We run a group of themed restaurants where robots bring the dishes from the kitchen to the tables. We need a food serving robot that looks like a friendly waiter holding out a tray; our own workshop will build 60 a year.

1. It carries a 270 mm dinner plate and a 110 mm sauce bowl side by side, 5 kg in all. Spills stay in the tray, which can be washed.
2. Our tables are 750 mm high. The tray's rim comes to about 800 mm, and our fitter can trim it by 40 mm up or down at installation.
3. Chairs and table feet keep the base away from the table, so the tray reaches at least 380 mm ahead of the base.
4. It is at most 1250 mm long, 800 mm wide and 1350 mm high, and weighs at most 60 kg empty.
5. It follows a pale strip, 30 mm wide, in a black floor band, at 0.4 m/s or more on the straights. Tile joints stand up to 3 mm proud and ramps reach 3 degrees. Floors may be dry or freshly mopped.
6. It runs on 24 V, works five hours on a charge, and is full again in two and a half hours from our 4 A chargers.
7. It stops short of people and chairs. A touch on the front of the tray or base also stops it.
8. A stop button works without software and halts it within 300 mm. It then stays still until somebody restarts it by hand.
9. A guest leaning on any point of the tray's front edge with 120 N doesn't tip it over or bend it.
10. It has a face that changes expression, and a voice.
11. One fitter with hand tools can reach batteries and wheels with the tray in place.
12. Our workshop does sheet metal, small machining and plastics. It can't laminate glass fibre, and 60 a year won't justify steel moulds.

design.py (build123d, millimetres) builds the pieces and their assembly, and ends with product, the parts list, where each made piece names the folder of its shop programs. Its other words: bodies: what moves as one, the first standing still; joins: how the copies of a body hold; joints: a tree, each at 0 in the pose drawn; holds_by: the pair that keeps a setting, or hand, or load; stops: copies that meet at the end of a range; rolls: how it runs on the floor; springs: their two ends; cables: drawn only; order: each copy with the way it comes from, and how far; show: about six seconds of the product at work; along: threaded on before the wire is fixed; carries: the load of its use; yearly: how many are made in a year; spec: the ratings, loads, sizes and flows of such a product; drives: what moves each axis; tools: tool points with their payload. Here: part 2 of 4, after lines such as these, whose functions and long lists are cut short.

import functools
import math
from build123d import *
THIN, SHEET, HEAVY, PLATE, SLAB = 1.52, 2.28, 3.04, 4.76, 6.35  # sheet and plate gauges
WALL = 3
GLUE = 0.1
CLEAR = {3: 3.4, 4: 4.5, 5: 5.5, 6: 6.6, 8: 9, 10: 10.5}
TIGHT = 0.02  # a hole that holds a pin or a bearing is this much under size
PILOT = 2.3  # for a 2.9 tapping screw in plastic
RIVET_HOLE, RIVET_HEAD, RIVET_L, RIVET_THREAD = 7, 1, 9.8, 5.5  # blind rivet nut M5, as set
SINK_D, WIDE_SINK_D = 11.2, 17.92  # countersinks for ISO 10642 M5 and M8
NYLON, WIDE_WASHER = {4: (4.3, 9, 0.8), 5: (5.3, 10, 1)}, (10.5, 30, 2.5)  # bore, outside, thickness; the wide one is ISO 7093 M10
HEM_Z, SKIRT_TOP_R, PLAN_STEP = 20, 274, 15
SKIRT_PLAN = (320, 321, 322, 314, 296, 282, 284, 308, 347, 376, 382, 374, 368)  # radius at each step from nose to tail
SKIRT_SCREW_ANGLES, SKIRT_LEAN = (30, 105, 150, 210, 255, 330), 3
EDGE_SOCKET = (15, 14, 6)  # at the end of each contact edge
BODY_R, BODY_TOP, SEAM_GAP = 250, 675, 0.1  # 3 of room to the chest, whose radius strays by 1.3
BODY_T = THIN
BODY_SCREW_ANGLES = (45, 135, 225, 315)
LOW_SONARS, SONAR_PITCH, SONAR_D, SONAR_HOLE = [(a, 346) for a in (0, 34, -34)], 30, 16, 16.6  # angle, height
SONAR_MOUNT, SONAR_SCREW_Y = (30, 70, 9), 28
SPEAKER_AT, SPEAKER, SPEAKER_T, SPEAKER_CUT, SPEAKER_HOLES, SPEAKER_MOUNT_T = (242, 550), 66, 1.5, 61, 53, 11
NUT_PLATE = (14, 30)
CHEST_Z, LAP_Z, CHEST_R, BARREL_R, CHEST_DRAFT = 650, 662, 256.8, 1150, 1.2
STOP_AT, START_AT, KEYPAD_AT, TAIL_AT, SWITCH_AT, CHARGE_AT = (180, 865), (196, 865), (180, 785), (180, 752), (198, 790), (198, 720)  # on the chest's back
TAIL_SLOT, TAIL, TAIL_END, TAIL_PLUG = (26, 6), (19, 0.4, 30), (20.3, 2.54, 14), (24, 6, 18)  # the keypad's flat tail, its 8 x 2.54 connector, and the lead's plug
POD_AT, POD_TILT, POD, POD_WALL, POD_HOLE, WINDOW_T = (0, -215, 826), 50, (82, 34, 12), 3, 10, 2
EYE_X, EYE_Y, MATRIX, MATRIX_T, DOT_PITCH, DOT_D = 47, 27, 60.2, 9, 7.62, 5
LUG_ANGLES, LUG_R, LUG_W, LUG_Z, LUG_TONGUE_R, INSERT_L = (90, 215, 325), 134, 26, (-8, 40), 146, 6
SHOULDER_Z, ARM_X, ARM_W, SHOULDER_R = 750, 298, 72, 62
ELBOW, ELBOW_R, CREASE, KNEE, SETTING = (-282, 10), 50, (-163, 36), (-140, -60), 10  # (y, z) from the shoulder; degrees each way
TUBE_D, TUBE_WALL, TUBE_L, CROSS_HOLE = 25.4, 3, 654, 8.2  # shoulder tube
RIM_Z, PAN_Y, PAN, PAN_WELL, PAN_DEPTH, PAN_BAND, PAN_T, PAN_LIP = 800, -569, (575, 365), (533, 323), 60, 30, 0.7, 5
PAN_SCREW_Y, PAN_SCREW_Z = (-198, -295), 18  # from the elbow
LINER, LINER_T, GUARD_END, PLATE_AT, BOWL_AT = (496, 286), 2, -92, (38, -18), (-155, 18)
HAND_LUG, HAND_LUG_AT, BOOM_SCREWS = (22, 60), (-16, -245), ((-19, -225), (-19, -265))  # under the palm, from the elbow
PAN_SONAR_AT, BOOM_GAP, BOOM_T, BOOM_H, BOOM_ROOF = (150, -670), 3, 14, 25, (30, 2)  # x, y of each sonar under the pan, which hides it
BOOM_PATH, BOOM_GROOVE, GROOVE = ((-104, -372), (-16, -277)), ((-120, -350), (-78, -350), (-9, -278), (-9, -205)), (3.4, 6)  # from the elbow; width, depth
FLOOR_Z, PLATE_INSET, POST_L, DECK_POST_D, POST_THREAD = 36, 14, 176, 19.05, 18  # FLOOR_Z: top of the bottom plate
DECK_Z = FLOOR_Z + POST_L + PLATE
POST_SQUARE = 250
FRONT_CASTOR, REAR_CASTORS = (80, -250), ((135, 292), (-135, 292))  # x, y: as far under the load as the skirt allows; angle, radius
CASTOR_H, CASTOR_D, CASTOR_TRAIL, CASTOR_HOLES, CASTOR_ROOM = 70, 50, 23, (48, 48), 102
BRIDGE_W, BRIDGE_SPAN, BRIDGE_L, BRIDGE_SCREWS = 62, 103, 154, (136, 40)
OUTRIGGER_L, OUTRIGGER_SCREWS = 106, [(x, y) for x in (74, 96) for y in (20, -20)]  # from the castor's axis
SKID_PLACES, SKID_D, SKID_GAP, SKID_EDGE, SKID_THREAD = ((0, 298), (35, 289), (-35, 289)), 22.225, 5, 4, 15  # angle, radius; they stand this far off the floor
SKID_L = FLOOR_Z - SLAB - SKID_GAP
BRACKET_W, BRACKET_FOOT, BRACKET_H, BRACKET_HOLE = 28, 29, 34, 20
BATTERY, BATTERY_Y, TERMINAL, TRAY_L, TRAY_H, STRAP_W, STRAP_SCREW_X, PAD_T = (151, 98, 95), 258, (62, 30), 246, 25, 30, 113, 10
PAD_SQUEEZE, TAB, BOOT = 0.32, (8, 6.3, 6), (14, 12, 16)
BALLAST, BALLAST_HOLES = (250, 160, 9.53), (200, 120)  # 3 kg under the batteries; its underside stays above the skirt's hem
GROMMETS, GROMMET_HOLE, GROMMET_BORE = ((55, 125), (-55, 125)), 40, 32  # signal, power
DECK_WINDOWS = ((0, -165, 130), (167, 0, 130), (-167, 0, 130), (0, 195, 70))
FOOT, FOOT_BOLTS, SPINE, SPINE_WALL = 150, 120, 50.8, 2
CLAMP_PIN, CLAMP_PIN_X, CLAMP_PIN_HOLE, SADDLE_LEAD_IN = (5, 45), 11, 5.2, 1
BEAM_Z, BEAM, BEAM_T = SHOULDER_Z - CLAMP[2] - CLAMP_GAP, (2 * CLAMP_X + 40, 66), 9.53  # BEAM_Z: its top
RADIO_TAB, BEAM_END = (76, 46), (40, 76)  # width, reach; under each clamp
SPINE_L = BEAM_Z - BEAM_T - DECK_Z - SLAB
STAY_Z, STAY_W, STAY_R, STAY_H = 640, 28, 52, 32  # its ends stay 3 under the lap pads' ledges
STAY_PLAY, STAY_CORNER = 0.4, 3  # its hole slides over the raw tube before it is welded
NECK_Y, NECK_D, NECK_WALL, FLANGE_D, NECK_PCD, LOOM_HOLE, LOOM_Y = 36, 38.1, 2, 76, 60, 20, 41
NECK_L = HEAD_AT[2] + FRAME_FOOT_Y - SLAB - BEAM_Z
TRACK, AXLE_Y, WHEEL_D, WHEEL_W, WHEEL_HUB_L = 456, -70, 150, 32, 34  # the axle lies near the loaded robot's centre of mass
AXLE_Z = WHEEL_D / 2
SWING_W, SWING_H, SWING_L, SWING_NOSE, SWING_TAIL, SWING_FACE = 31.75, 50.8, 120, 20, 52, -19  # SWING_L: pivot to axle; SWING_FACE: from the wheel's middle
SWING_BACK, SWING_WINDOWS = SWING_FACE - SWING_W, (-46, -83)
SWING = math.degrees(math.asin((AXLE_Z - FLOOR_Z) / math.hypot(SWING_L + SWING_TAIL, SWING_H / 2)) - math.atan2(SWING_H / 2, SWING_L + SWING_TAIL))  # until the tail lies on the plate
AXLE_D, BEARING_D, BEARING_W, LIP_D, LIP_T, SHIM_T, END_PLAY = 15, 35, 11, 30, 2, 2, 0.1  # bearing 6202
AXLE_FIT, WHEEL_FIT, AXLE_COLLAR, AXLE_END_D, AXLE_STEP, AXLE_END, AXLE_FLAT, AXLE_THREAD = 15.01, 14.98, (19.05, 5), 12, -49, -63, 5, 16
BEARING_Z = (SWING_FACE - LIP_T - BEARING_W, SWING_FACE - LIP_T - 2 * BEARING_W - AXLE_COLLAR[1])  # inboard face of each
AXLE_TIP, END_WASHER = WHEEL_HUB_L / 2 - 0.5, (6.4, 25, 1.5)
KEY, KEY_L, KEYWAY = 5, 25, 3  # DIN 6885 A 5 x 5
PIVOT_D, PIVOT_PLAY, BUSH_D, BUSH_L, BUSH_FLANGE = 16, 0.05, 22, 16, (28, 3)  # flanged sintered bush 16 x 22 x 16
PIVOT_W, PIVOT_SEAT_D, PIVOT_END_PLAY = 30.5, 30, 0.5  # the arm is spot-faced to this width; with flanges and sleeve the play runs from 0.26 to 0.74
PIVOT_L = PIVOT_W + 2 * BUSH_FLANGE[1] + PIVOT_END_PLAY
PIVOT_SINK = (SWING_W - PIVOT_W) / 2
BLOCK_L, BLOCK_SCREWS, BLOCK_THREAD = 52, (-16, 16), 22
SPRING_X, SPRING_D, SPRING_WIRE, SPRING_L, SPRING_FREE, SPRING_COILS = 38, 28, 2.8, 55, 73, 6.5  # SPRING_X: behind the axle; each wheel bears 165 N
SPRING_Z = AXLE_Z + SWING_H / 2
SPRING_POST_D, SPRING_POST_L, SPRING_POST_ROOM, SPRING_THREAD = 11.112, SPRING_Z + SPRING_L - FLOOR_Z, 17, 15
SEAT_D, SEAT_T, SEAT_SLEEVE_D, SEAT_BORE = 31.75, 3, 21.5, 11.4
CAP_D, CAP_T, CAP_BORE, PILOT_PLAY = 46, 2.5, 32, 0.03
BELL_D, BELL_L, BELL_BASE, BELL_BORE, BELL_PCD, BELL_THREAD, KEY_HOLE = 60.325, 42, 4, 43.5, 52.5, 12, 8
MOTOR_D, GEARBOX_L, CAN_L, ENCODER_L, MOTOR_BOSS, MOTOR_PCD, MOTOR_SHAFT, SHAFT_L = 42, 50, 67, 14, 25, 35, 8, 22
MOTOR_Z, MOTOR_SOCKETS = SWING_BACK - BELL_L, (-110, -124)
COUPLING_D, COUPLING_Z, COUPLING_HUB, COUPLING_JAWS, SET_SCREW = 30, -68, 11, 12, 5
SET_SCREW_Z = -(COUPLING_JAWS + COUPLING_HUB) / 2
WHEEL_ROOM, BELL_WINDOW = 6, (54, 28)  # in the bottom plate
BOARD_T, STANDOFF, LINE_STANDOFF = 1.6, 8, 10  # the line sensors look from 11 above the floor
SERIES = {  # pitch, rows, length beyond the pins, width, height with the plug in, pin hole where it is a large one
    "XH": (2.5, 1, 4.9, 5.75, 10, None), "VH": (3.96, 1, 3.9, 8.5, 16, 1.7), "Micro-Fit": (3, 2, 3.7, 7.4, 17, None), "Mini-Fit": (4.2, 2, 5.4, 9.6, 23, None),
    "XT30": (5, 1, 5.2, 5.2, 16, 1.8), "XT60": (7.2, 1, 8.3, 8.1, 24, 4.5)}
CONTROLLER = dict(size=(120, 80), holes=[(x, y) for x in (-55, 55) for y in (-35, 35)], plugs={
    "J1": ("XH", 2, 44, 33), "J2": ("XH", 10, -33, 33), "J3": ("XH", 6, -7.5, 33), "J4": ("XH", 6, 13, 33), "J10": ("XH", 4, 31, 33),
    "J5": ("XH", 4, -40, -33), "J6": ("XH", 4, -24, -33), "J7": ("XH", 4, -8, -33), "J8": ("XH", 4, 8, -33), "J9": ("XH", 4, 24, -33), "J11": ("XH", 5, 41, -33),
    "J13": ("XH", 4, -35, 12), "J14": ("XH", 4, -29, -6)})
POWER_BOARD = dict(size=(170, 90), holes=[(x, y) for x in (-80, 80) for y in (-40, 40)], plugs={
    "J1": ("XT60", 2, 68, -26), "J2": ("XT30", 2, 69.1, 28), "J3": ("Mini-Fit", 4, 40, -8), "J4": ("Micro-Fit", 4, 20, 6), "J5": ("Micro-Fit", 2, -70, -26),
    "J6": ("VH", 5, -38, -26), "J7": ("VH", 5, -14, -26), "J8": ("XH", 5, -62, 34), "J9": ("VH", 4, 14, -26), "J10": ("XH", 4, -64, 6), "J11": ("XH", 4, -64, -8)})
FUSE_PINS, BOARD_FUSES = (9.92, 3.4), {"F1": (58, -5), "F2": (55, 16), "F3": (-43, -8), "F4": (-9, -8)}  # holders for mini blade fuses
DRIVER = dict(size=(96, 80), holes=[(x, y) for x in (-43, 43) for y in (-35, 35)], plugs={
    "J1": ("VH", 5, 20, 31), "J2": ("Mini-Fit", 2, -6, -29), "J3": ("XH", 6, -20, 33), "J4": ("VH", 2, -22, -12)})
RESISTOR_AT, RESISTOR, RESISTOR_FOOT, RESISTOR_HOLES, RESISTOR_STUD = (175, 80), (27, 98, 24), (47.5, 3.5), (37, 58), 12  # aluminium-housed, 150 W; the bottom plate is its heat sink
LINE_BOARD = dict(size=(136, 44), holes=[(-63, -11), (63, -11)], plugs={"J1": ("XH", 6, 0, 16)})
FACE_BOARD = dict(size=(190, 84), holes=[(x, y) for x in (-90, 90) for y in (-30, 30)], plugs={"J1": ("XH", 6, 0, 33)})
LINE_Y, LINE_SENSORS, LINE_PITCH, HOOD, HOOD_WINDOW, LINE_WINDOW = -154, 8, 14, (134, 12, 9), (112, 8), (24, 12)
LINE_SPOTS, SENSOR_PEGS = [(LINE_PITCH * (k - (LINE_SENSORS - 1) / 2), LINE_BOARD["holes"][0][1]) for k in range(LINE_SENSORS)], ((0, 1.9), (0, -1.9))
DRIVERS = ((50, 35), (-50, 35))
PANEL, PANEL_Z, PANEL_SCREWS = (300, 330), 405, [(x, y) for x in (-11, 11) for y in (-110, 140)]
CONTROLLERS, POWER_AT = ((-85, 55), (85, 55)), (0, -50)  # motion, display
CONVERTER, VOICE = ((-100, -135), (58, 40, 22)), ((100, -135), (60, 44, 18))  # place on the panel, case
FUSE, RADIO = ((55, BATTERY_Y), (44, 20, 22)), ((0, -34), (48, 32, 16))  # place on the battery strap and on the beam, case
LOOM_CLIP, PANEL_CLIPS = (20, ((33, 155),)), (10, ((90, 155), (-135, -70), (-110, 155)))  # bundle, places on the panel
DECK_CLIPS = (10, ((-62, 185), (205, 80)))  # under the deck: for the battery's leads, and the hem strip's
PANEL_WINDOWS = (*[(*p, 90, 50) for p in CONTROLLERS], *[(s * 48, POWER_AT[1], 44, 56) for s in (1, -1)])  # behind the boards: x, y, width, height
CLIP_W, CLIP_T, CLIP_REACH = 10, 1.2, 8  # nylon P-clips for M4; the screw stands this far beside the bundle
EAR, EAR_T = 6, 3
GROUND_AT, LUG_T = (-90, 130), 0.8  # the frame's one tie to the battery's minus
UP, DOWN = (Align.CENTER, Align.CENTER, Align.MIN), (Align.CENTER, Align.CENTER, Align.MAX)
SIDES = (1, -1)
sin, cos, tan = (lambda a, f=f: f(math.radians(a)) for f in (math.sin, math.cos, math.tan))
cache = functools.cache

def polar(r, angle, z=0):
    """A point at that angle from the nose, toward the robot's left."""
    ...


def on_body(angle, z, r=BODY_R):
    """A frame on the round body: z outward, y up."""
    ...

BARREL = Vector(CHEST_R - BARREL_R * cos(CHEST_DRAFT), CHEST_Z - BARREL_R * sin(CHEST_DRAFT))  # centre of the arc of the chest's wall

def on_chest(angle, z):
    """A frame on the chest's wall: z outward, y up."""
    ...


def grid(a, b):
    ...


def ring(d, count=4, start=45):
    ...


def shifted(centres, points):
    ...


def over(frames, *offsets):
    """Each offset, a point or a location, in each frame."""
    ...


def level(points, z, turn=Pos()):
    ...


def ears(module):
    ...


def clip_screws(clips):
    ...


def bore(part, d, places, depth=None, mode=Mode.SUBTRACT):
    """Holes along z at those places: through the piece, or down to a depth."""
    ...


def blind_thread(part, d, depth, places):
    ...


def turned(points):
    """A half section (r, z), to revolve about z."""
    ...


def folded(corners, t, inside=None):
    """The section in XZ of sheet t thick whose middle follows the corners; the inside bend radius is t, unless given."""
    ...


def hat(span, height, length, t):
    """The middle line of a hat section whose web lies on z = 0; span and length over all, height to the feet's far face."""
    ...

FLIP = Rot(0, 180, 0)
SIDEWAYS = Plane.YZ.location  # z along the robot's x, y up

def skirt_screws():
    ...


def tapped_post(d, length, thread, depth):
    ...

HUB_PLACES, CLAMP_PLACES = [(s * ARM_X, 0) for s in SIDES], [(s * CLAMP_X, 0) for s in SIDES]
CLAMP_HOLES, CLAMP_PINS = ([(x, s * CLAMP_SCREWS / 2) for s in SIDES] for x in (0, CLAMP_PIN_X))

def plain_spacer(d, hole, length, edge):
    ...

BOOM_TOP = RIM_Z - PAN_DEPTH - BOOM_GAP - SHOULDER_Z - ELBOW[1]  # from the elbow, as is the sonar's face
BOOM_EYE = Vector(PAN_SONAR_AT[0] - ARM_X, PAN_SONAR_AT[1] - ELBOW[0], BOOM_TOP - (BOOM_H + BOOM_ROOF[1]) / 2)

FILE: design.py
def make_left_sonar_boom():
    """From the elbow. It hangs under the hand, clear of the pan, and holds a sonar under the pan's front; a roof keeps drips off, and the lead is bedded in a groove."""
    with BuildPart() as boom:
        with BuildSketch(Plane.XY.offset(BOOM_TOP)):
            with BuildLine():
                FilletPolyline((BOOM_PATH[0][0], BOOM_EYE.Y), *BOOM_PATH, (HAND_LUG_AT[0], HAND_LUG_AT[1] + HAND_LUG[1] / 2), radius=HAND_LUG[0])
            trace(line_width=HAND_LUG[0])
        extrude(amount=BOOM_T, dir=(0, 0, -1))
        with Locations((BOOM_EYE.X, BOOM_EYE.Y, BOOM_TOP)):
            Box(SONAR_MOUNT[1], SONAR_MOUNT[2] + BODY_T, BOOM_H, align=(Align.CENTER, Align.MIN, Align.MAX))
            Box(SONAR_MOUNT[1], *BOOM_ROOF, align=(Align.CENTER, Align.MIN, Align.MAX))
        fillet([edge for k in (0, -1) for edge in boom.edges().filter_by(Axis.Z).group_by(Axis.Y)[0].group_by(Axis.X)[k]], 3)
        with BuildSketch(Plane.XY.offset(BOOM_TOP - BOOM_T)):
            with BuildLine():
                FilletPolyline(*BOOM_GROOVE, radius=10)
            trace(line_width=GROOVE[0])
        extrude(amount=GROOVE[1], dir=(0, 0, 1), mode=Mode.SUBTRACT)
        for d, x in ((SONAR_HOLE, SONAR_PITCH / 2), (PILOT, SONAR_SCREW_Y)):
            bore(boom, d, over([Pos(BOOM_EYE) * Rot(90, 0, 0)], (x, 0), (-x, 0)), 12)
        bore(boom, CLEAR[4], BOOM_SCREWS)
    return boom.part


def make_right_sonar_boom():
    with BuildPart() as boom:
        add(mirror(make_left_sonar_boom(), Plane.YZ, mode=Mode.PRIVATE))
    return boom.part


def pan_well(grow):
    with BuildPart() as well:
        with BuildSketch(Plane.XY.offset(-PAN_BAND)) as plan:
            RectangleRounded(PAN_WELL[0] + 2 * grow, PAN_WELL[1] + 2 * grow, 38 + grow)
        extrude(amount=PAN_BAND)
        extrude(plan.sketch, amount=PAN_DEPTH - PAN_BAND + grow, dir=(0, 0, -1), taper=14)
        fillet(well.edges().group_by(Axis.Z)[0], 14 + grow)
    return well.part


def make_pan():
    with BuildPart() as pan:
        with BuildSketch():
            RectangleRounded(*PAN, 16)
        extrude(amount=-PAN_LIP)
        fillet(pan.edges().group_by(Axis.Z)[-1], 1.6)
        with BuildSketch(Plane.XY.offset(-PAN_T)):
            RectangleRounded(PAN[0] - 2 * PAN_T - 1, PAN[1] - 2 * PAN_T - 1, 15)
        extrude(amount=-PAN_LIP, mode=Mode.SUBTRACT)
        add(pan_well(PAN_T))
        add(pan_well(0), mode=Mode.SUBTRACT)
        bore(pan, CLEAR[5], [Pos(s * PAN_WELL[0] / 2, ELBOW[0] + y - PAN_Y, SHOULDER_Z + ELBOW[1] + PAN_SCREW_Z - RIM_Z) * Rot(0, -90 * s, 0) for s in SIDES for y in PAN_SCREW_Y], 2)
    return pan.part


GUARD_SOCKET = Pos((PAN[0] - EDGE_SOCKET[0]) / 2 - 3, GUARD_END, -PAN_LIP - 1 - EDGE_SOCKET[2] / 2)


def make_edge_guard():
    """A rubber contact edge, clipped round the pan's front lip and corners; its socket lies under the rim."""
    with BuildPart() as edge:
        with BuildSketch(Plane.XY.offset(-PAN_LIP - 2.5)):
            RectangleRounded(PAN[0] + 7, PAN[1] + 7, 19.5)
            RectangleRounded(PAN[0] - 7, PAN[1] - 7, 12.5, mode=Mode.SUBTRACT)
        extrude(amount=PAN_LIP + 2)
        with BuildSketch(Plane.XY.offset(-PAN_LIP)):
            RectangleRounded(*PAN, 16)
            RectangleRounded(PAN[0] - 2 * PAN_T - 1, PAN[1] - 2 * PAN_T - 1, 15, mode=Mode.SUBTRACT)
        extrude(amount=PAN_LIP, mode=Mode.SUBTRACT)
        with BuildSketch(Plane.XY.offset(-1.5)):
            RectangleRounded(*PAN, 16)
        extrude(amount=2, mode=Mode.SUBTRACT)
        with Locations((0, GUARD_END)):
            Box(700, 400, 40, align=(Align.CENTER, Align.MIN, Align.CENTER), mode=Mode.SUBTRACT)
        with Locations(GUARD_SOCKET):
            Box(*EDGE_SOCKET, align=(Align.CENTER, Align.MAX, Align.CENTER))
    return edge.part


def make_liner():
    with BuildPart() as liner:
        with BuildSketch():
            RectangleRounded(*LINER, 18)
        extrude(amount=LINER_T)
    return liner.part


def make_dinner_plate():
    with BuildPart() as dish:
        revolve(turned([(0, 0), (70, 0), (94, 12), (134, 21), (134, 25), (92, 16), (68, 4), (0, 4)]), Axis.Z)
    return dish.part


def make_sauce_bowl():
    with BuildPart() as dish:
        with BuildSketch(Plane.XZ):
            with BuildLine():
                Polyline((24, 5), (0, 5), (0, 0), (27, 0))
                ThreePointArc((27, 0), (48, 18), (56, 44))
                Line((56, 44), (52, 44))
                ThreePointArc((52, 44), (44, 20), (24, 5))
            make_face()
        revolve()
    return dish.part


# ================================================================ chassis
def bracket_place(at, sag):
    """Under a shell screw's frame: the bracket stands on its foot, x outward."""
    out = Plane(at).z_dir
    out = Vector(out.X, out.Y).normalized()
    return Plane(at.position - out * sag - Vector(0, 0, BRACKET_HOLE), out, (0, 0, 1)).location


SKIRT_BRACKETS = [bracket_place(at, RIVET_HEAD + 0.05) for at in skirt_screws()]
BODY_BRACKETS = [bracket_place(on_body(a, DECK_Z + BRACKET_HOLE, BODY_R - BODY_T), RIVET_HEAD + 0.05) for a in BODY_SCREW_ANGLES]
bracket_feet = lambda places: [tuple((at * Pos(-BRACKET_HOLE)).position)[:2] for at in places]
POSTS = grid(POST_SQUARE, POST_SQUARE)
FRONT_SEATS, REAR_SEATS = [Pos(s * FRONT_CASTOR[0], FRONT_CASTOR[1], CASTOR_H) for s in SIDES], [Pos(polar(r, a, CASTOR_H)) * Rot(0, 0, a) for a, r in REAR_CASTORS]
CASTOR_SEATS = FRONT_SEATS + REAR_SEATS
OUTRIGGERS, BRIDGES = over(FRONT_SEATS, Rot(0, 0, -90) * Pos(0, 0, PLATE) * FLIP), over(REAR_SEATS, Pos(0, 0, HEAVY) * FLIP)
OUTRIGGER_FEET, BRIDGE_FEET = ([tuple(at.position)[:2] for at in over(frames, *holes)] for frames, holes in ((OUTRIGGERS, OUTRIGGER_SCREWS), (BRIDGES, grid(*BRIDGE_SCREWS))))
SWING_MIDDLE = SWING_FACE - SWING_W / 2
BLOCK_MIDDLE = SWING_MIDDLE - PIVOT_L / 2 - WIDE_WASHER[2] - SWING_W / 2
SPRING_PLACES = [(s * (TRACK / 2 + SWING_MIDDLE), AXLE_Y + SPRING_X) for s in SIDES]
BLOCK_FEET = [(s * (TRACK / 2 + BLOCK_MIDDLE), AXLE_Y - SWING_L + y) for s in SIDES for y in BLOCK_SCREWS]
STRAP_SCREWS = [(s * STRAP_SCREW_X, BATTERY_Y) for s in SIDES]
BALLAST_SCREWS = shifted([(0, BATTERY_Y)], grid(*BALLAST_HOLES))
SKIDS, RESISTORS = [tuple(polar(r, a))[:2] for a, r in SKID_PLACES], [(s * RESISTOR_AT[0], RESISTOR_AT[1]) for s in SIDES]
PLATE_TAPS = {6: OUTRIGGER_FEET + BRIDGE_FEET, 5: [*bracket_feet(SKIRT_BRACKETS), *STRAP_SCREWS, GROUND_AT], 4: shifted(RESISTORS, grid(*RESISTOR_HOLES)),
              3: shifted(DRIVERS, DRIVER["holes"]) + shifted([(0, LINE_Y)], LINE_BOARD["holes"])}


def make_bottom_plate():
    """The wheels' notches are open, so that a wheel comes off sideways. A tongue between the front castors carries the nose's skid."""
    plan = SKIRT_PLAN + SKIRT_PLAN[-2:0:-1]
    with BuildPart() as plate:
        with BuildSketch():
            Polygon(*[polar(r - PLATE_INSET, PLAN_STEP * k) for k, r in enumerate(plan)], align=None)
            with Locations(*[polar(r, a) for a, r in REAR_CASTORS]):
                Circle(CASTOR_ROOM / 2, mode=Mode.SUBTRACT)
            with Locations(*[(s * FRONT_CASTOR[0], FRONT_CASTOR[1] - CASTOR_ROOM / 2) for s in SIDES]):
                SlotOverall(2 * CASTOR_ROOM, CASTOR_ROOM, rotation=90, mode=Mode.SUBTRACT)
            with Locations(SKIDS[0]):
                Circle(SKID_D / 2 + 2)
            with Locations(*[(s * (TRACK - WHEEL_W + WHEEL_D - 2 * WHEEL_ROOM) / 2, AXLE_Y) for s in SIDES]):
                RectangleRounded(WHEEL_D, WHEEL_D, 8, mode=Mode.SUBTRACT)
            with Locations(*[(s * (TRACK / 2 + SWING_BACK - BELL_L / 2), AXLE_Y) for s in SIDES]):
                RectangleRounded(*BELL_WINDOW, 5, mode=Mode.SUBTRACT)
            with Locations((0, LINE_Y + LINE_BOARD["plugs"]["J1"][3])):
                RectangleRounded(*LINE_WINDOW, 3, mode=Mode.SUBTRACT)
        extrude(amount=SLAB)
        bore(plate, CLEAR[8], POSTS)
        bore(plate, CLEAR[6], SPRING_PLACES + SKIDS)
        with Locations(*level(BLOCK_FEET, 0, FLIP)):  # the countersinks centre the pivot blocks
            CounterSinkHole(CROSS_HOLE / 2, WIDE_SINK_D / 2, SLAB, 90)
        with Locations(*level(BALLAST_SCREWS, SLAB)):  # flush, for the battery tray lies on them
            CounterSinkHole(CLEAR[5] / 2, SINK_D / 2, SLAB, 90)
        for d, places in PLATE_TAPS.items():
            bore(plate, d, places)
    return plate.part


def make_anti_tip_skid():
    """It rides clear of the floor, and lands when someone leans on the pan."""
    with BuildPart() as skid:
        Cylinder(SKID_D / 2, SKID_L, align=UP)
        chamfer(skid.edges().group_by(Axis.Z)[0], SKID_EDGE)
        chamfer(skid.edges().group_by(Axis.Z)[-1], 0.5)
        blind_thread(skid, 6, SKID_THREAD, [(0, 0, SKID_L)])
    return skid.part


def make_deck():
    with BuildPart() as deck:
        Cylinder(BODY_R, PLATE, align=UP)
        for x, y, d in DECK_WINDOWS:
            bore(deck, d, [(x, y)])
        bore(deck, GROMMET_HOLE, GROMMETS)
        bore(deck, CLEAR[8], POSTS + grid(FOOT_BOLTS, FOOT_BOLTS))
        bore(deck, CLEAR[5], bracket_feet(BODY_BRACKETS))
        bore(deck, CLEAR[4], clip_screws(DECK_CLIPS))
    return deck.part


def make_deck_post():
    return tapped_post(DECK_POST_D, POST_L, 8, POST_THREAD)


BRIDGE_H = CASTOR_H + HEAVY - FLOOR_Z
BRIDGE_FOLD = hat(BRIDGE_SPAN + 2 * HEAVY, BRIDGE_H, BRIDGE_L, HEAVY)


def make_castor_bridge():
    with BuildPart() as bridge:
        extrude(folded(BRIDGE_FOLD, HEAVY), amount=BRIDGE_W / 2, both=True)
        bore(bridge, CLEAR[6], grid(*CASTOR_HOLES))
        bore(bridge, CLEAR[6], grid(*BRIDGE_SCREWS))
    return bridge.part


OUTRIGGER_H = CASTOR_H + PLATE - FLOOR_Z
OUTRIGGER_FOLD = [(-BRIDGE_W / 2, PLATE / 2), *hat(BRIDGE_SPAN + 2 * PLATE, OUTRIGGER_H, 2 * OUTRIGGER_L, PLATE)[3:]]


def make_castor_outrigger():
    """Half a bridge: it holds a front castor out beyond the bottom plate."""
    with BuildPart() as outrigger:
        extrude(folded(OUTRIGGER_FOLD, PLATE), amount=BRIDGE_W / 2, both=True)
        bore(outrigger, CLEAR[6], grid(*CASTOR_HOLES) + OUTRIGGER_SCREWS)
    return outrigger.part


def bracket_fold(lean):
    """The upright's outer face passes x = 0 at its screw."""
    x = lambda z: (BRACKET_HOLE - z) * tan(lean) - SHEET / 2 / cos(lean)
    return [(-BRACKET_FOOT, SHEET / 2), (x(SHEET / 2), SHEET / 2), (x(BRACKET_H), BRACKET_H)]


def bracket_nut(lean):
    return Pos(0, 0, BRACKET_HOLE) * Rot(0, 90 - lean, 0)


def shell_bracket(lean):
    with BuildPart() as bracket:
        extrude(folded(bracket_fold(lean), SHEET), amount=BRACKET_W / 2, both=True)
        bore(bracket, CLEAR[5], [(-BRACKET_HOLE, 0)])
        bore(bracket, RIVET_HOLE, [bracket_nut(lean) * Pos(0, 0, 1)], 5)
    return bracket.part


def make_skirt_bracket():
    return shell_bracket(SKIRT_LEAN)


def make_body_bracket():
    return shell_bracket(0)


def make_nut_plate():
    with BuildPart() as plate:
        with BuildSketch():
            RectangleRounded(*NUT_PLATE, 2)
        extrude(amount=SLAB)
        bore(plate, 5, [(0, 0)])
    return plate.part


TRAY_FOLD = [(s * (BATTERY[0] / 2 + 2 + THIN / 2), z) for s, z in ((-1, TRAY_H), (-1, THIN / 2), (1, THIN / 2), (1, TRAY_H))]
STRAP_H = BATTERY[2] + (1 - PAD_SQUEEZE) * PAD_T + HEAVY
STRAP_FOLD = hat(2 * BATTERY[1] + 2 + 2 * HEAVY, STRAP_H, TRAY_L, HEAVY)
STRAP_Z, STRAP_TAPS = FLOOR_Z + THIN + STRAP_H, [(-x, 0) for x, _ in ears(FUSE)]  # its top; it carries the main fuse


def make_ballast_plate():
    """It hangs under the batteries, and keeps the tail down against the wheel springs."""
    with BuildPart() as ballast:
        with BuildSketch():
            RectangleRounded(BALLAST[0], BALLAST[1], 10)
        extrude(amount=BALLAST[2])
        bore(ballast, 5, grid(*BALLAST_HOLES))
    return ballast.part


def make_battery_tray():
    with BuildPart() as tray:
        extrude(folded(TRAY_FOLD, THIN), amount=TRAY_L / 2, both=True)
        bore(tray, CLEAR[5], [(0, s * STRAP_SCREW_X) for s in SIDES])
    return tray.part


def make_battery_strap():
    with BuildPart() as strap:
        extrude(folded(STRAP_FOLD, HEAVY), amount=STRAP_W / 2, both=True)
        bore(strap, CLEAR[5], [(s * STRAP_SCREW_X, 0) for s in SIDES])
        bore(strap, 4, STRAP_TAPS)
    return strap.part


def make_battery_pad():
    with BuildPart() as pad:
        with BuildSketch():
            RectangleRounded(2 * BATTERY[1] - 20, STRAP_W - 2, 2)
        extrude(amount=PAD_T)
    return pad.part


# ================================================================ spine, welded as one
def make_spine_foot():
    with BuildPart() as foot:
        with BuildSketch():
            RectangleRounded(FOOT, FOOT, 12)
        extrude(amount=SLAB)
        bore(foot, CLEAR[8], grid(FOOT_BOLTS, FOOT_BOLTS))
        bore(foot, LOOM_HOLE, [(0, 0)])  # vents the tube
    return foot.part


SPINE_NUTS = [Pos(-x, SPINE / 2, PANEL_Z + y - DECK_Z - SLAB) * Rot(-90, 0, 0) for x, y in PANEL_SCREWS]  # z rearward


def make_spine():
    with BuildPart() as spine:
        with BuildSketch():
            RectangleRounded(SPINE, SPINE, 2 * SPINE_WALL)
            RectangleRounded(SPINE - 2 * SPINE_WALL, SPINE - 2 * SPINE_WALL, SPINE_WALL, mode=Mode.SUBTRACT)
        extrude(amount=SPINE_L)
        bore(spine, RIVET_HOLE, SPINE_NUTS, SPINE_WALL)
    return spine.part


STAY_REACH = BODY_R - BODY_T - RIVET_HEAD - 0.3
STAY_FOLD = [(s * (STAY_REACH - SHEET / 2), z) for s, z in ((-1, STAY_H), (-1, SHEET / 2), (1, SHEET / 2), (1, STAY_H))]


def make_shell_stay():
    """A cross on the spine; its four turned-up ends take the screws of the chest's lap."""
    with BuildPart() as stay:
        for turn in (0, 90):
            extrude(Rot(0, 0, turn) * folded(STAY_FOLD, SHEET), amount=STAY_W / 2, both=True)
        Cylinder(STAY_R, SHEET, align=UP)
        with BuildSketch():
            RectangleRounded(SPINE + STAY_PLAY, SPINE + STAY_PLAY, STAY_CORNER, rotation=45)
        extrude(amount=SHEET, mode=Mode.SUBTRACT)
        bore(stay, RIVET_HOLE, [on_body(a, LAP_Z - STAY_Z) for a in (0, 90, 180, 270)], 10)
    return stay.part


BEAM_PINS, BEAM_TAPS = shifted(CLAMP_PLACES, CLAMP_PINS), {4: ears(RADIO), 8: shifted(CLAMP_PLACES, CLAMP_HOLES)}


def make_shoulder_beam():
    with BuildPart() as beam:
        with BuildSketch():
            RectangleRounded(*BEAM, 8)
            with Locations(*CLAMP_PLACES):
                RectangleRounded(*BEAM_END, 5)
            with Locations((0, NECK_Y)):
                Circle(NECK_D / 2 + 8)
            RectangleRounded(*RADIO_TAB, 8, align=(Align.CENTER, Align.MAX))  # the receiver stands above the metal body, inside the plastic chest
        extrude(amount=BEAM_T)
        bore(beam, LOOM_HOLE, [(0, LOOM_Y)])
        bore(beam, CLAMP_PIN[0] - TIGHT, BEAM_PINS)
        for d, places in BEAM_TAPS.items():
            bore(beam, d, places)
    return beam.part


def make_neck_tube():
    with BuildPart() as neck:
        Cylinder(NECK_D / 2, NECK_L, align=UP)
        bore(neck, NECK_D - 2 * NECK_WALL, [(0, 0, NECK_L)], NECK_L)
    return neck.part


def make_neck_flange():
    with BuildPart() as flange:
        Cylinder(FLANGE_D / 2, SLAB, align=UP)
        bore(flange, LOOM_HOLE, [(0, 0)])
        bore(flange, 5, ring(NECK_PCD))
    return flange.part


PANEL_TAPS = {3: shifted(CONTROLLERS, CONTROLLER["holes"]) + shifted([POWER_AT], POWER_BOARD["holes"])}
PANEL_EARS, PANEL_CLIP_SCREWS = ears(CONVERTER) + ears(VOICE), clip_screws(LOOM_CLIP) + clip_screws(PANEL_CLIPS)


def make_board_panel():
    with BuildPart() as panel:
        with BuildSketch():
            RectangleRounded(*PANEL, 12)
            for x, y, width, height in PANEL_WINDOWS:
                with Locations((x, y)):
                    RectangleRounded(width, height, 8, mode=Mode.SUBTRACT)
        extrude(amount=HEAVY)
        bore(panel, CLEAR[5], PANEL_SCREWS)
        bore(panel, CLEAR[4], PANEL_EARS + PANEL_CLIP_SCREWS)
        for d, places in PANEL_TAPS.items():
            bore(panel, d, places)
    return panel.part


# ================================================================ wheel drive; z runs outward along the axle from the wheel's middle
def make_swing_arm():
    """x runs rearward; left and right are one piece, turned over. Both bearings lie in one bore, against its lip."""
    with BuildPart() as arm:
        with Locations((-SWING_L - SWING_NOSE, 0, SWING_BACK)):
            Box(SWING_NOSE + SWING_L + SWING_TAIL, SWING_H, SWING_W, align=(Align.MIN, Align.CENTER, Align.MIN))
        bore(arm, BEARING_D + 0.01, [(0, 0, SWING_FACE - LIP_T)], SWING_W)  # H7 seat of two 6202
        bore(arm, BUSH_D, [(-SWING_L, 0)])
        bore(arm, PIVOT_SEAT_D, [Pos(-SWING_L, 0, SWING_FACE), Pos(-SWING_L, 0, SWING_BACK) * FLIP], PIVOT_SINK)
        mouths = arm.edges().filter_by(GeomType.CIRCLE).group_by(SortBy.RADIUS)
        chamfer([*mouths[0], mouths[-1].sort_by(Axis.Z)[0]], 0.5)
        bore(arm, LIP_D, [(x, 0) for x in (0, *SWING_WINDOWS)])
        blind_thread(arm, 4, BELL_THREAD, level(ring(BELL_PCD), SWING_BACK, FLIP))
        bore(arm, SPRING_POST_ROOM, [Pos(SPRING_X, 0, SWING_MIDDLE) * Rot(90, 0, 0)])
    return arm.part


BLOCK_PIVOT = Pos(SWING_W / 2, 0, AXLE_Z - FLOOR_Z) * SIDEWAYS


def make_pivot_block():
    """It stands on z = 0, and is cut from the same bar as the arm."""
    with BuildPart() as block:
        Box(SWING_W, BLOCK_L, SWING_H, align=UP)
        bore(block, 10, [BLOCK_PIVOT])
        blind_thread(block, 8, BLOCK_THREAD, level([(0, y) for y in BLOCK_SCREWS], 0, FLIP))
    return block.part


def make_pivot_sleeve():
    """The pivot bolt clamps it to the block; the arm's bushes run on it."""
    return plain_spacer(PIVOT_D - PIVOT_PLAY, CLEAR[10], PIVOT_L, 0.3)


def make_axle():
    """Each bearing goes on from its own end, over a thinner seat, and stops at the collar."""
    seat, fit, end, collar = WHEEL_FIT / 2, AXLE_FIT / 2, AXLE_END_D / 2 - 0.01, AXLE_COLLAR[0] / 2
    outer, inner = BEARING_Z[0], BEARING_Z[1] + BEARING_W
    with BuildPart() as axle:
        revolve(turned([(0, AXLE_END), (end - 0.5, AXLE_END), (end, AXLE_END + 0.5), (end, AXLE_STEP), (fit - 0.5, AXLE_STEP), (fit, AXLE_STEP + 0.5), (fit, inner), (collar, inner),
                        (collar, outer), (fit, outer), (fit, outer + BEARING_W), (seat, outer + BEARING_W + 0.5), (seat, AXLE_TIP - 0.5), (seat - 0.5, AXLE_TIP), (0, AXLE_TIP)]), Axis.Z)
        blind_thread(axle, 6, AXLE_THREAD, [(0, 0, AXLE_TIP)])
        with BuildSketch(Plane.XZ.offset(KEYWAY - AXLE_D / 2)):
            SlotOverall(KEY_L, KEY, rotation=90)
        extrude(amount=-KEY, mode=Mode.SUBTRACT)
        with Locations((0, AXLE_FLAT, AXLE_END)):
            Box(AXLE_D, 3, AXLE_STEP - AXLE_END - 2, align=(Align.CENTER, Align.MIN, Align.MIN), mode=Mode.SUBTRACT)  # flat for the set screw
    return axle.part


CAP_SPIGOT = BEARING_Z[1] - SWING_BACK - END_PLAY


def make_bearing_cap():
    """Its spigot shuts the bearings in, and its rim centres the motor bell on their bore."""
    rim, spigot, inside = (CAP_D - PILOT_PLAY) / 2, (BEARING_D - PILOT_PLAY) / 2, CAP_BORE / 2
    with BuildPart() as cap:
        revolve(turned([(inside, -CAP_T), (rim - 0.3, -CAP_T), (rim, 0.3 - CAP_T), (rim, 0), (spigot, 0), (spigot, CAP_SPIGOT - 0.3), (spigot - 0.3, CAP_SPIGOT), (inside, CAP_SPIGOT)]), Axis.Z)
    return cap.part


BELL_KEY_HOLE = Pos(0, BELL_D / 2, COUPLING_Z + SET_SCREW_Z - MOTOR_Z) * Rot(-90, 0, 0)


def make_motor_bell():
    """Its mouth and the pilot for a 42 mm gearbox are bored in one chucking."""
    with BuildPart() as bell:
        Cylinder(BELL_D / 2, BELL_L, align=UP)
        bore(bell, CAP_D, [(0, 0, BELL_L)], CAP_T)
        chamfer(bell.edges().filter_by(GeomType.CIRCLE).group_by(Axis.Z)[-1] + bell.edges().group_by(Axis.Z)[0], 0.3)
        bore(bell, BELL_BORE, [(0, 0, BELL_L)], BELL_L - BELL_BASE)
        bore(bell, MOTOR_BOSS + PILOT_PLAY, [(0, 0)])
        bore(bell, CLEAR[4], ring(MOTOR_PCD) + ring(BELL_PCD))
        bore(bell, KEY_HOLE, [BELL_KEY_HOLE], BELL_D / 2)  # over the motor hub's set screw
    return bell.part


def make_spring_post():
    return tapped_post(SPRING_POST_D, SPRING_POST_L, 6, SPRING_THREAD)


SEAT_SLEEVE_L = SPRING_Z + SPRING_L - AXLE_Z - SWING_H / 2 / cos(SWING) - (SWING_L + SPRING_X + SEAT_SLEEVE_D / 2 - 0.5) * tan(SWING)


def make_spring_seat():
    """Its flange takes the spring, and its sleeve ends the wheel's rise."""
    with BuildPart() as seat:
        Cylinder(SEAT_D / 2, SEAT_T, align=UP)
        Cylinder(SEAT_SLEEVE_D / 2, SEAT_SLEEVE_L, align=DOWN)
        chamfer(seat.edges().group_by(Axis.Z)[0], 0.5)
        bore(seat, SEAT_BORE, [(0, 0, 0)], SPRING_L)
        bore(seat, CLEAR[6], [(0, 0)])
    return seat.part


def make_wheel_spring():
    with BuildPart() as spring:
        Cylinder(SPRING_D / 2, SPRING_L, align=UP)
        bore(spring, SPRING_D - 2 * SPRING_WIRE, [(0, 0)])
    return spring.part


# ================================================================ boards and sensor mounts
def bare_board(board, pins=(), pin_d=None):
    with BuildPart() as laminate:
        Box(*board["size"], BOARD_T, align=UP)
        bore(laminate, 3.2, board["holes"])
        if pins:
            bore(laminate, pin_d, pins)
        for series, ways, x, y in board["plugs"].values():
            pitch, *_, hole = SERIES[series]
            if hole:
                bore(laminate, hole, [(x + pitch * (k - (ways - 1) / 2), y) for k in range(ways)])
    return laminate.part


def make_controller_board():
    return bare_board(CONTROLLER)


def make_power_board():
    return bare_board(POWER_BOARD, shifted(BOARD_FUSES.values(), grid(*FUSE_PINS)), 1.78)


def make_driver_board():
    return bare_board(DRIVER)

def make_line_board():
    return bare_board(LINE_BOARD, shifted(LINE_SPOTS, SENSOR_PEGS), 2.5)


def make_face_board():
    return bare_board(FACE_BOARD)


def make_sensor_hood():
    with BuildPart() as hood:
        with BuildSketch():
            RectangleRounded(HOOD[0], HOOD[1], 3)
            Rectangle(*HOOD_WINDOW, mode=Mode.SUBTRACT)
        extrude(amount=HOOD[2])
        bore(hood, CLEAR[3], [(x, 0) for x, _ in LINE_BOARD["holes"]])
    return hood.part


def make_sonar_mount():
    """Bonded inside the lower body, whose wall its face follows."""
    with BuildPart() as mount:
        with BuildSketch(Plane.XY.offset(-SONAR_MOUNT[2])):
            RectangleRounded(SONAR_MOUNT[0], SONAR_MOUNT[1], 4)
        extrude(amount=SONAR_MOUNT[2] + 1)
        with Locations((0, 0, BODY_T - BODY_R)):
            Cylinder(BODY_R - BODY_T - GLUE, 100, rotation=(90, 0, 0), mode=Mode.INTERSECT)
        bore(mount, SONAR_HOLE, [(0, s * SONAR_PITCH / 2) for s in SIDES])
        bore(mount, PILOT, [(0, s * SONAR_SCREW_Y) for s in SIDES])
    return mount.part


def make_speaker_mount():
    """Bonded inside the lower body, round its grille."""
    with BuildPart() as mount:
        with BuildSketch(Plane.XY.offset(-SPEAKER_MOUNT_T)):
            RectangleRounded(SPEAKER, SPEAKER, 6)
            Circle(SPEAKER_CUT / 2, mode=Mode.SUBTRACT)
        extrude(amount=SPEAKER_MOUNT_T + 1)
        with Locations((0, 0, BODY_T - BODY_R)):
            Cylinder(BODY_R - BODY_T - GLUE, 100, rotation=(90, 0, 0), mode=Mode.INTERSECT)
        bore(mount, PILOT, grid(SPEAKER_HOLES, SPEAKER_HOLES))
    return mount.part


# ================================================================ bought: fasteners
HEADS = {"ISO4762": {3: (5.5, 3), 4: (7, 4), 5: (8.5, 5), 6: (10, 6), 8: (13, 8), 10: (16, 10)}, "ISO7380": {3: (5.7, 1.65), 4: (7.6, 2.2), 5: (9.5, 2.75), 6: (10.5, 3.3), 8: (14, 4.4)},
         "ISO10642": {5: (SINK_D, 3.1), 8: (WIDE_SINK_D, 4.96)}, "TAPPING": {2.9: (5.6, 2.4)}}  # diameter, height
KEYS = {"ISO4762": {3: 2.5, 4: 3, 5: 4, 6: 5, 8: 6, 10: 8}, "ISO7380": {3: 2, 4: 2.5, 5: 3, 6: 4, 8: 5}, "ISO10642": {5: 3, 8: 5}, "TAPPING": {2.9: 2}}
FLATS, NUT_H = {4: 7, 5: 8, 6: 10, 8: 13, 10: 16}, {4: 3.2, 5: 4.7, 6: 5.2, 8: 6.8, 10: 8.4}


def hexagon(flats):
    with BuildSketch() as section:
        RegularPolygon(flats / 2, 6, major_radius=False)
    return section.sketch


@cache
def make_screw(standard, d, length):
    with BuildPart() as screw:
        Cylinder(d / 2, length, align=DOWN)
        chamfer(screw.edges().group_by(Axis.Z)[0], min(0.12 * d, 0.6))
        if standard == "ISO4017":
            extrude(hexagon(FLATS[d]), amount=0.64 * d)
        elif standard == "ISO4026":
            extrude(hexagon(d / 2), amount=-d / 2, mode=Mode.SUBTRACT)
        else:
            across, high = HEADS[standard][d]
            r = across / 2
            revolve(turned({"ISO4762": [(0, 0), (r, 0), (r, 0.9 * high), (0.9 * r, high), (0, high)], "ISO10642": [(0, -high), (d / 2, -high), (r, 0), (0, 0)]}.get(
                standard, [(0, 0), (r, 0), (r, 0.15 * high), (0.9 * r, 0.4 * high), (0.7 * r, 0.74 * high), (0.42 * r, high), (0, high)])), Axis.Z)
            extrude(Pos(0, 0, high * (standard != "ISO10642")) * hexagon(KEYS[standard][d]), amount=-0.6 * high, mode=Mode.SUBTRACT)
    return screw.part


@cache
def make_nut(standard, d):
    with BuildPart() as nut:
        extrude(hexagon(FLATS[d]), amount=NUT_H[d])
        if standard == "ISO7040":
            with Locations((0, 0, NUT_H[d])):
                Cone(0.47 * FLATS[d], 0.4 * FLATS[d], 0.3 * d, align=UP)
        bore(nut, d, [FLIP], 12)
    return nut.part


@cache
def make_ring(inner, outer, height):
    """A washer, shim or bearing ring."""
    with BuildPart() as washer:
        Cylinder(outer / 2, height, align=UP)
        bore(washer, inner, [(0, 0)])
    return washer.part


def make_nylon_washer(d):
    return make_ring(*NYLON[d])


@cache
def make_rivet_nut(sheet):
    """As set: its neck has folded to a collar behind the sheet."""
    r, collar = RIVET_HOLE / 2 - 0.05, 0.675 * RIVET_HOLE
    with BuildPart() as nut:
        revolve(turned([(2.8, RIVET_HEAD), (5, RIVET_HEAD), (5, 0), (r, 0), (r, -sheet), (collar, -sheet), (collar, -sheet - 1.3), (r, -sheet - 1.3),
                        (r, -RIVET_L), (2.5, -RIVET_L), (2.5, RIVET_THREAD - RIVET_L), (2.8, RIVET_THREAD - RIVET_L)]), Axis.Z)
    return nut.part


def make_insert():
    with BuildPart() as insert:
        Cylinder(2.5, INSERT_L, align=DOWN)
        bore(insert, 4, [(0, 0)])
    return insert.part


@cache
def make_dowel(d, length):
    with BuildPart() as pin:
        Cylinder(d / 2, length, align=UP)
        chamfer(pin.edges().filter_by(GeomType.CIRCLE), d / 10)
    return pin.part


def standoff_threads(d, height):
    """The stud's length, and the depth of the thread."""
    return 2 * d, min(2 * d, height - 1)


@cache
def make_standoff(d, height):
    stud, depth = standoff_threads(d, height)
    with BuildPart() as standoff:
        extrude(hexagon({3: 5.5, 4: 7}[d]), amount=height)
        Cylinder(d / 2, stud, align=DOWN)
        bore(standoff, d, [(0, 0, height)], depth)
    return standoff.part


def make_key():
    with BuildPart() as key:
        with BuildSketch(Plane.XZ):
            SlotOverall(KEY_L, KEY, rotation=90)
        extrude(amount=-KEY)
    return key.part


def make_bush():
    with BuildPart() as bush:
        Cylinder(BUSH_FLANGE[0] / 2, BUSH_FLANGE[1], align=UP)
        Cylinder(BUSH_D / 2 + 0.02, BUSH_L - BUSH_FLANGE[1], align=DOWN)
        chamfer(bush.edges().group_by(Axis.Z)[0], 0.4)
        bore(bush, PIVOT_D, [(0, 0)])
    return bush.part


def make_grommet():
    with BuildPart() as grommet:
        r = GROMMET_HOLE / 2
        revolve(turned([(GROMMET_BORE / 2, -2), (r, -2), (r + 1.2, 0), (r, 0), (r, PLATE), (r + 3, PLATE), (r + 3, PLATE + 2), (GROMMET_BORE / 2, PLATE + 2)]), Axis.Z)
    return grommet.part


@cache
def make_cable_bush(d, grip):
    """Four barbed fingers snap out behind the wall."""
    r = d / 2
    with BuildPart() as bush:
        revolve(turned([(r - 1.2, 1.2), (r + 1.5, 1.2), (r + 1.5, 0), (r - 0.1, 0), (r - 0.1, -grip - 0.1), (r + 0.35, -grip - 0.1), (r - 0.5, -grip - 2), (r - 1.2, -grip - 2)]), Axis.Z)
        with Locations(Rot(0, 0, 45), Rot(0, 0, -45)):
            Box(2 * d, d / 5, 2 * grip, align=DOWN, mode=Mode.SUBTRACT)
    return bush.part


@cache
def make_cable_clip(d):
    """The bundle runs along y; the screw stands at +x."""
    with BuildPart() as clip:
        with BuildSketch(Plane.XZ):
            Rectangle(d / 2 + CLIP_REACH + CLIP_W / 2, 2 * CLIP_T, align=Align.MIN)
            with Locations((0, d / 2 + CLIP_T)):
                Circle(d / 2 + CLIP_T)
                Circle(d / 2, mode=Mode.SUBTRACT)
        extrude(amount=CLIP_W / 2, both=True)
        fillet(clip.edges().filter_by(Axis.Z).group_by(Axis.X)[-1], 0.4 * CLIP_W)
        bore(clip, 4.4, [(d / 2 + CLIP_REACH, 0)])
    return clip.part


# ================================================================ bought: drive and castors
def make_tyre():
    with BuildPart() as tyre:
        Cylinder(WHEEL_D / 2, WHEEL_W)
        fillet(tyre.edges().filter_by(GeomType.CIRCLE), 5)
        bore(tyre, WHEEL_D - 24, [(0, 0)])
    return tyre.part


def make_wheel_hub():
    r, z, w = WHEEL_D / 2 - 12, WHEEL_HUB_L / 2, WHEEL_W / 2
    half = [(AXLE_D / 2 + 0.005, z), (16, z), (18, 4), (r - 7, 4), (r - 5, w), (r, w)]
    with BuildPart() as hub:
        revolve(turned([(x, -y) for x, y in half] + half[::-1]), Axis.Z)
        bore(hub, 22, ring(74, 6, 0))
        Box(KEY, AXLE_D / 2 + 2.3, WHEEL_HUB_L, align=(Align.CENTER, Align.MIN, Align.CENTER), mode=Mode.SUBTRACT)
    return hub.part


def coupling_hub(shaft, start):
    """Its two jaws point along +z; the set screw comes down y."""
    with BuildPart() as hub:
        with Locations((0, 0, -COUPLING_JAWS / 2)):
            Cylinder(COUPLING_D / 2, COUPLING_HUB, align=DOWN)
        with BuildSketch(Plane.XZ.rotated((0, 0, start)), Plane.XZ.rotated((0, 0, start + 180))):
            with Locations((7, -COUPLING_JAWS / 2)):
                Rectangle(COUPLING_D / 2 - 7, COUPLING_JAWS - 1, align=Align.MIN)
        revolve(revolution_arc=50)
        bore(hub, shaft, [(0, 0)])
        bore(hub, SET_SCREW, [Pos(0, 0, SET_SCREW_Z) * Rot(90, 0, 0)], COUPLING_D)
    return hub.part


def make_motor_hub():
    return coupling_hub(MOTOR_SHAFT, -25)


def make_axle_hub():
    return coupling_hub(AXLE_END_D, 65)


def make_coupling_spider():
    with BuildPart() as spider:
        with BuildSketch(*[Plane.XZ.rotated((0, 0, 25 + 90 * k)) for k in range(4)]):
            with Locations((6, 0)):
                Rectangle(COUPLING_D / 2 - 6.2, COUPLING_JAWS - 2, align=(Align.MIN, Align.CENTER))
        revolve(revolution_arc=40)
        Cylinder(6.8, COUPLING_JAWS - 2)
        bore(spider, MOTOR_SHAFT + 1, [(0, 0)])
    return spider.part


def make_gearbox():
    with BuildPart() as box:
        Cylinder(MOTOR_D / 2, GEARBOX_L, align=DOWN)
        chamfer(box.edges().filter_by(GeomType.CIRCLE), 0.4)
        Cylinder(MOTOR_BOSS / 2, 2.5, align=UP)
        bore(box, 4, [(*p, 0) for p in ring(MOTOR_PCD)], 8)
        bore(box, MOTOR_SHAFT + 0.2, [(0, 0, 3)], 11)
    return box.part


def make_motor():
    with BuildPart() as motor:
        with Locations((0, 0, -GEARBOX_L)):
            Cylinder(MOTOR_D / 2 - 0.1, CAN_L, align=DOWN)
            Cylinder(0.45 * MOTOR_D, CAN_L + ENCODER_L, align=DOWN)  # encoder under its cap
        with Locations(*[(0, MOTOR_D / 2, z) for z in MOTOR_SOCKETS]):
            Box(12, 12, 6)  # sockets of motor and encoder
    return motor.part


def make_motor_shaft():
    with BuildPart() as shaft:
        with Locations((0, 0, SHAFT_L)):
            Cylinder(MOTOR_SHAFT / 2, SHAFT_L + 8, align=DOWN)
        chamfer(shaft.edges().group_by(Axis.Z)[-1], 0.4)
        with Locations((0, MOTOR_SHAFT - 1, SHAFT_L)):
            Box(MOTOR_SHAFT, MOTOR_SHAFT, 16, align=DOWN, mode=Mode.SUBTRACT)
    return shaft.part


CASTOR_AXLE = Pos(0, CASTOR_TRAIL, CASTOR_D / 2 - CASTOR_H) * SIDEWAYS


def make_castor_plate():
    with BuildPart() as plate:
        with BuildSketch():
            RectangleRounded(60, 60, 5)
        extrude(amount=-2)
        revolve(turned([(0, -2), (0, -14), (3.6, -14), (5.8, -12.2), (4, -12.2), (4, -5.6), (18.4, -5.6), (14.4, -2)]), Axis.Z)  # upper race and king pin
        bore(plate, 6.2, grid(*CASTOR_HOLES))
    return plate.part


def make_castor_fork():
    with BuildPart() as fork:
        with BuildSketch(Plane.YZ):
            Polygon((-20, -10), (-20, -18), (CASTOR_TRAIL - 5, -51), (CASTOR_TRAIL + 2, -53), (CASTOR_TRAIL + 8, -45), (20, -10), align=None)
        extrude(amount=14.5, both=True)
        with Locations((0, 0, -12)):
            Box(25, 120, 80, align=DOWN, mode=Mode.SUBTRACT)
        revolve(turned([(0, -10), (20, -10), (18.4, -5.7), (0, -5.7)]), Axis.Z)  # lower race
        bore(fork, 8.2, [(0, 0)])
        with Locations(CASTOR_AXLE):
            Cylinder(3, 38)
        for side in (Pos(), FLIP):
            extrude(CASTOR_AXLE * side * Pos(0, 0, 14.5) * hexagon(9.6), amount=3.9)
    return fork.part


def make_castor_wheel():
    half = [(3.1, 12.3), (7.4, 12.3), (7.4, 4), (16.5, 4), (19, 10), (CASTOR_D / 2 - 3, 10), (CASTOR_D / 2, 7)]
    with BuildPart() as wheel:
        revolve(turned([(x, -y) for x, y in half] + half[::-1]), Axis.Z)
    return wheel.part


# ================================================================ bought: electrics
def make_battery():
    with BuildPart() as battery:
        Box(*BATTERY, align=UP)
        fillet(battery.edges().filter_by(Axis.Z), 4)
        with Locations(*[(TERMINAL[0], s * TERMINAL[1], BATTERY[2]) for s in SIDES]):
            Box(*TAB, align=UP)
    return battery.part


def make_terminal_boot():
    # the push-on receptacle and its boot, drawn as one
    with BuildPart() as boot:
        Box(*BOOT, align=UP)
        fillet(boot.edges().filter_by(Axis.Z) + boot.edges().group_by(Axis.Z)[-1], 2)
        Box(TAB[0] - 0.2, TAB[1] - 0.2, TAB[2], align=UP, mode=Mode.SUBTRACT)
        Box(TAB[0] - 0.6, 3.4, BOOT[2], align=UP, mode=Mode.SUBTRACT)
    return boot.part


def make_brake_resistor():
    width, length, height = RESISTOR
    with BuildPart() as resistor:
        with BuildSketch(Plane.XZ):
            Rectangle(width, height, align=(Align.CENTER, Align.MIN))
            Rectangle(*RESISTOR_FOOT, align=(Align.CENTER, Align.MIN))
            with Locations((0, height)), GridLocations(5, 0, 5, 1):
                Rectangle(2, 5, mode=Mode.SUBTRACT)  # fins
        extrude(amount=length / 2, both=True)
        with Locations((0, 0, height / 2)):
            Cylinder(3.5, length + 2 * RESISTOR_STUD, rotation=(90, 0, 0))  # sleeved terminals
        bore(resistor, CLEAR[4], grid(*RESISTOR_HOLES))
    return resistor.part


def cased(module, posts=(), post=(6, 6, 5)):
    """A potted case with two screw ears, and terminals on its top."""
    length, width, height = module[1]
    with BuildPart() as case:
        Box(length, width, height, align=UP)
        fillet(case.edges().filter_by(Axis.Z), 2)
        with BuildSketch():
            SlotCenterToCenter(length + 2 * EAR, 2 * EAR)
        extrude(amount=EAR_T)
        bore(case, CLEAR[4], ears(((0, 0), module[1])))
        with Locations(*[(*p, height) for p in posts]):
            Box(*post, align=UP)
    return case.part


TWO_POSTS, FOUR_POSTS = ((-15, 0), (15, 0)), grid(40, 20)


def make_ground_lug():
    with BuildPart() as lug:
        Cylinder(5, LUG_T, align=UP)
        Box(5, 18, LUG_T, align=(Align.CENTER, Align.MIN, Align.MIN))
        with Locations((0, 15, 0)):
            Box(5, 6, 5, align=UP)  # crimp barrel
        bore(lug, 5.3, [(0, 0)])
    return lug.part


def make_fuse_holder():
    return cased(FUSE, TWO_POSTS)


def make_converter():
    return cased(CONVERTER, FOUR_POSTS)


def make_voice_module():
    return cased(VOICE, TWO_POSTS, (12, 6, 5))


def make_radio_receiver():
    return cased(RADIO, TWO_POSTS[:1], (12, 6, 5))


def plug_height(series):
    return SERIES[series][4]


@cache
def make_plug(series, ways):
    # a keyed header and its plug, drawn as one
    pitch, rows, ends, width, height, _ = SERIES[series]
    length = (ways // rows - 1) * pitch + ends
    with BuildPart() as plug:
        Box(length, width, 7, align=UP)
        Box(length - 1.6, width - 1.6, height, align=UP)
        with Locations((0, -width / 2, 7)):
            Box(length / 3, 1.6, 4, align=DOWN, mode=Mode.SUBTRACT)  # the key
    return plug.part


def make_speaker():
    r = SPEAKER_CUT / 2 - 0.6
    with BuildPart() as speaker:
        with BuildSketch():
            RectangleRounded(SPEAKER, SPEAKER, 6)
        extrude(amount=SPEAKER_T)
        revolve(turned([(0, 0), (0, -33), (22.5, -33), (22.5, -19), (25, -19), (r, 0)]), Axis.Z)
        revolve(turned([(0, SPEAKER_T), (0, -10), (6, -11), (10, -14), (r - 3, SPEAKER_T)]), Axis.Z, mode=Mode.SUBTRACT)  # cone and dust cap
        bore(speaker, 3.6, grid(SPEAKER_HOLES, SPEAKER_HOLES))
    return speaker.part


def make_sonar_board():
    with BuildPart() as board:
        Box(22, 2 * SONAR_SCREW_Y + 8, BOARD_T, align=DOWN)
        with Locations((0, 0, -BOARD_T)):
            Box(12.4, 5.75, plug_height("XH"), align=DOWN)
        bore(board, 3.2, [(0, s * SONAR_SCREW_Y) for s in SIDES])
    return board.part


def make_sonar_can():
    with BuildPart() as can:
        Cylinder(SONAR_D / 2, SONAR_MOUNT[2] + BODY_T, align=UP)
        bore(can, SONAR_D - 3.5, [(0, 0, SONAR_MOUNT[2] + BODY_T)], 1.5)
    return can.part


def make_sonar_mesh():
    with BuildPart() as mesh:
        Cylinder(SONAR_D / 2 - 1.75, 1, align=UP)
    return mesh.part


DOTS = [(DOT_PITCH * (i - 3.5), DOT_PITCH * (j - 3.5)) for i in range(8) for j in range(8)]
LIT_DOTS = [p for p in DOTS if math.hypot(*p) < 4 * DOT_PITCH]


def make_eye_matrix():
    with BuildPart() as block:
        Box(MATRIX, MATRIX, MATRIX_T, align=UP)
        bore(block, DOT_D, [(*p, MATRIX_T) for p in DOTS if p not in LIT_DOTS], 0.5)
        bore(block, 8 * DOT_PITCH - 1.6, [(0, 0, MATRIX_T)], 1)
    return block.part


def make_eye_leds():
    with BuildPart() as leds:
        Cylinder(4 * DOT_PITCH - 0.8, 1, align=UP)
        with Locations(*[(*p, 1) for p in LIT_DOTS]):
            Cylinder(DOT_D / 2, 0.8, align=UP)
    return leds.part


def make_table_display():
    with BuildPart() as display:
        Box(POD[0] - 12, POD[1] - 10, 7, align=DOWN)
    return display.part


def chest_band(near, far, z, height, arc):
    """A patch that follows the chest's back, between two distances from its wall."""
    with BuildPart() as band:
        with BuildSketch(Plane.YZ.rotated((0, 0, -arc / 2))):
            with Locations(BARREL):
                Circle(BARREL_R + far)
                Circle(BARREL_R + near, mode=Mode.SUBTRACT)
            with Locations((CHEST_R, z)):
                Rectangle(100, height, mode=Mode.INTERSECT)
        revolve(revolution_arc=arc)
    return band.part


TAIL_FRAME = on_chest(*TAIL_AT) * Pos(0, 0, 1 - TAIL[2] - TAIL_END[2])  # at the connector's mouth


def make_keypad():
    with BuildPart() as keypad:
        add(chest_band(GLUE, 1, KEYPAD_AT[1], 84, 16))
        for j in range(4):
            key = chest_band(0.5, 1.6, KEYPAD_AT[1] + 16 * j - 20, 12, 2.7)
            add([Rot(0, 0, 3.6 * (i - 1.5)) * key for i in range(4)])
        with Locations(on_chest(*TAIL_AT) * Pos(0, 0, 0.5)):
            Box(*TAIL, align=DOWN)
        with Locations(TAIL_FRAME):
            Box(*TAIL_END, align=UP)
    return keypad.part


def make_keypad_plug():
    """The shrouded plug of the keypad's lead, pushed over the tail's connector."""
    with BuildPart() as shroud:
        Box(*TAIL_PLUG)
        Box(*TAIL_END, align=UP, mode=Mode.SUBTRACT)
    return shroud.part


def panel_nut(outer, d):
    with BuildPart() as nut:
        extrude(hexagon(outer), amount=4)
        bore(nut, d, [(0, 0)])
    return nut.part


def make_stop_button():
    with BuildPart() as body:
        Cylinder(14.75, 11, align=UP)
        fillet(body.edges().group_by(Axis.Z)[-1], 1.2)
        Cylinder(11, 13, align=DOWN)  # for a 22.3 hole, IEC 60947-5-1
    return body.part


def make_stop_mushroom():
    with BuildPart() as head:
        with Locations((0, 0, 20)):
            Cylinder(20, 19, align=UP)
        fillet(head.edges().group_by(Axis.Z)[-1], 9)
        with Locations((0, 0, 11)):
            Cylinder(9, 10, align=UP)
    return head.part


def make_stop_contacts():
    with BuildPart() as contacts:
        with Locations((0, 0, -13)):
            Box(29.5, 29.5, 6, align=DOWN)
            with GridLocations(10, 0, 2, 1):
                Box(9.7, 38, 34, align=DOWN)
    return contacts.part


def make_push_button(poles):
    with BuildPart() as button:
        Cylinder(9, 2, align=UP)
        chamfer(button.edges().group_by(Axis.Z)[-1], 0.8)
        Cylinder(6, 2.3, align=UP)
        Cylinder(8, 15, align=DOWN)  # M16 x 1
        Cylinder(7, 26, align=DOWN)
        with GridLocations(8, 5, 2, poles):
            Box(0.5, 2.8, 33, align=DOWN)  # solder tags
    return button.part


def make_main_switch():
    """It goes in from behind, and its nut lies on the chest's outside."""
    with BuildPart() as switch:
        with Locations((0, 0, -WALL - 0.25)):
            Box(16, 29, 20, align=DOWN)
            Cylinder(6, 12, align=UP)
        with Locations(Pos(0, 0, 7) * Rot(-12, 0, 0)):
            Cone(1.8, 2.4, 15, align=UP)
    return switch.part


def make_charge_socket():
    with BuildPart() as socket:
        Cylinder(10, 10, align=UP)
        Cylinder(10, 11.5, align=DOWN)
        with Locations((0, 0, -WALL - 0.3)):
            Cylinder(12, 2.5, align=DOWN)
        bore(socket, 17, [(0, 0, 10)], 9)
        Cylinder(7, 10, align=UP)  # insulator round the live contacts
        bore(socket, 2.6, [(*p, 10) for p in ring(8)], 8)
    return socket.part
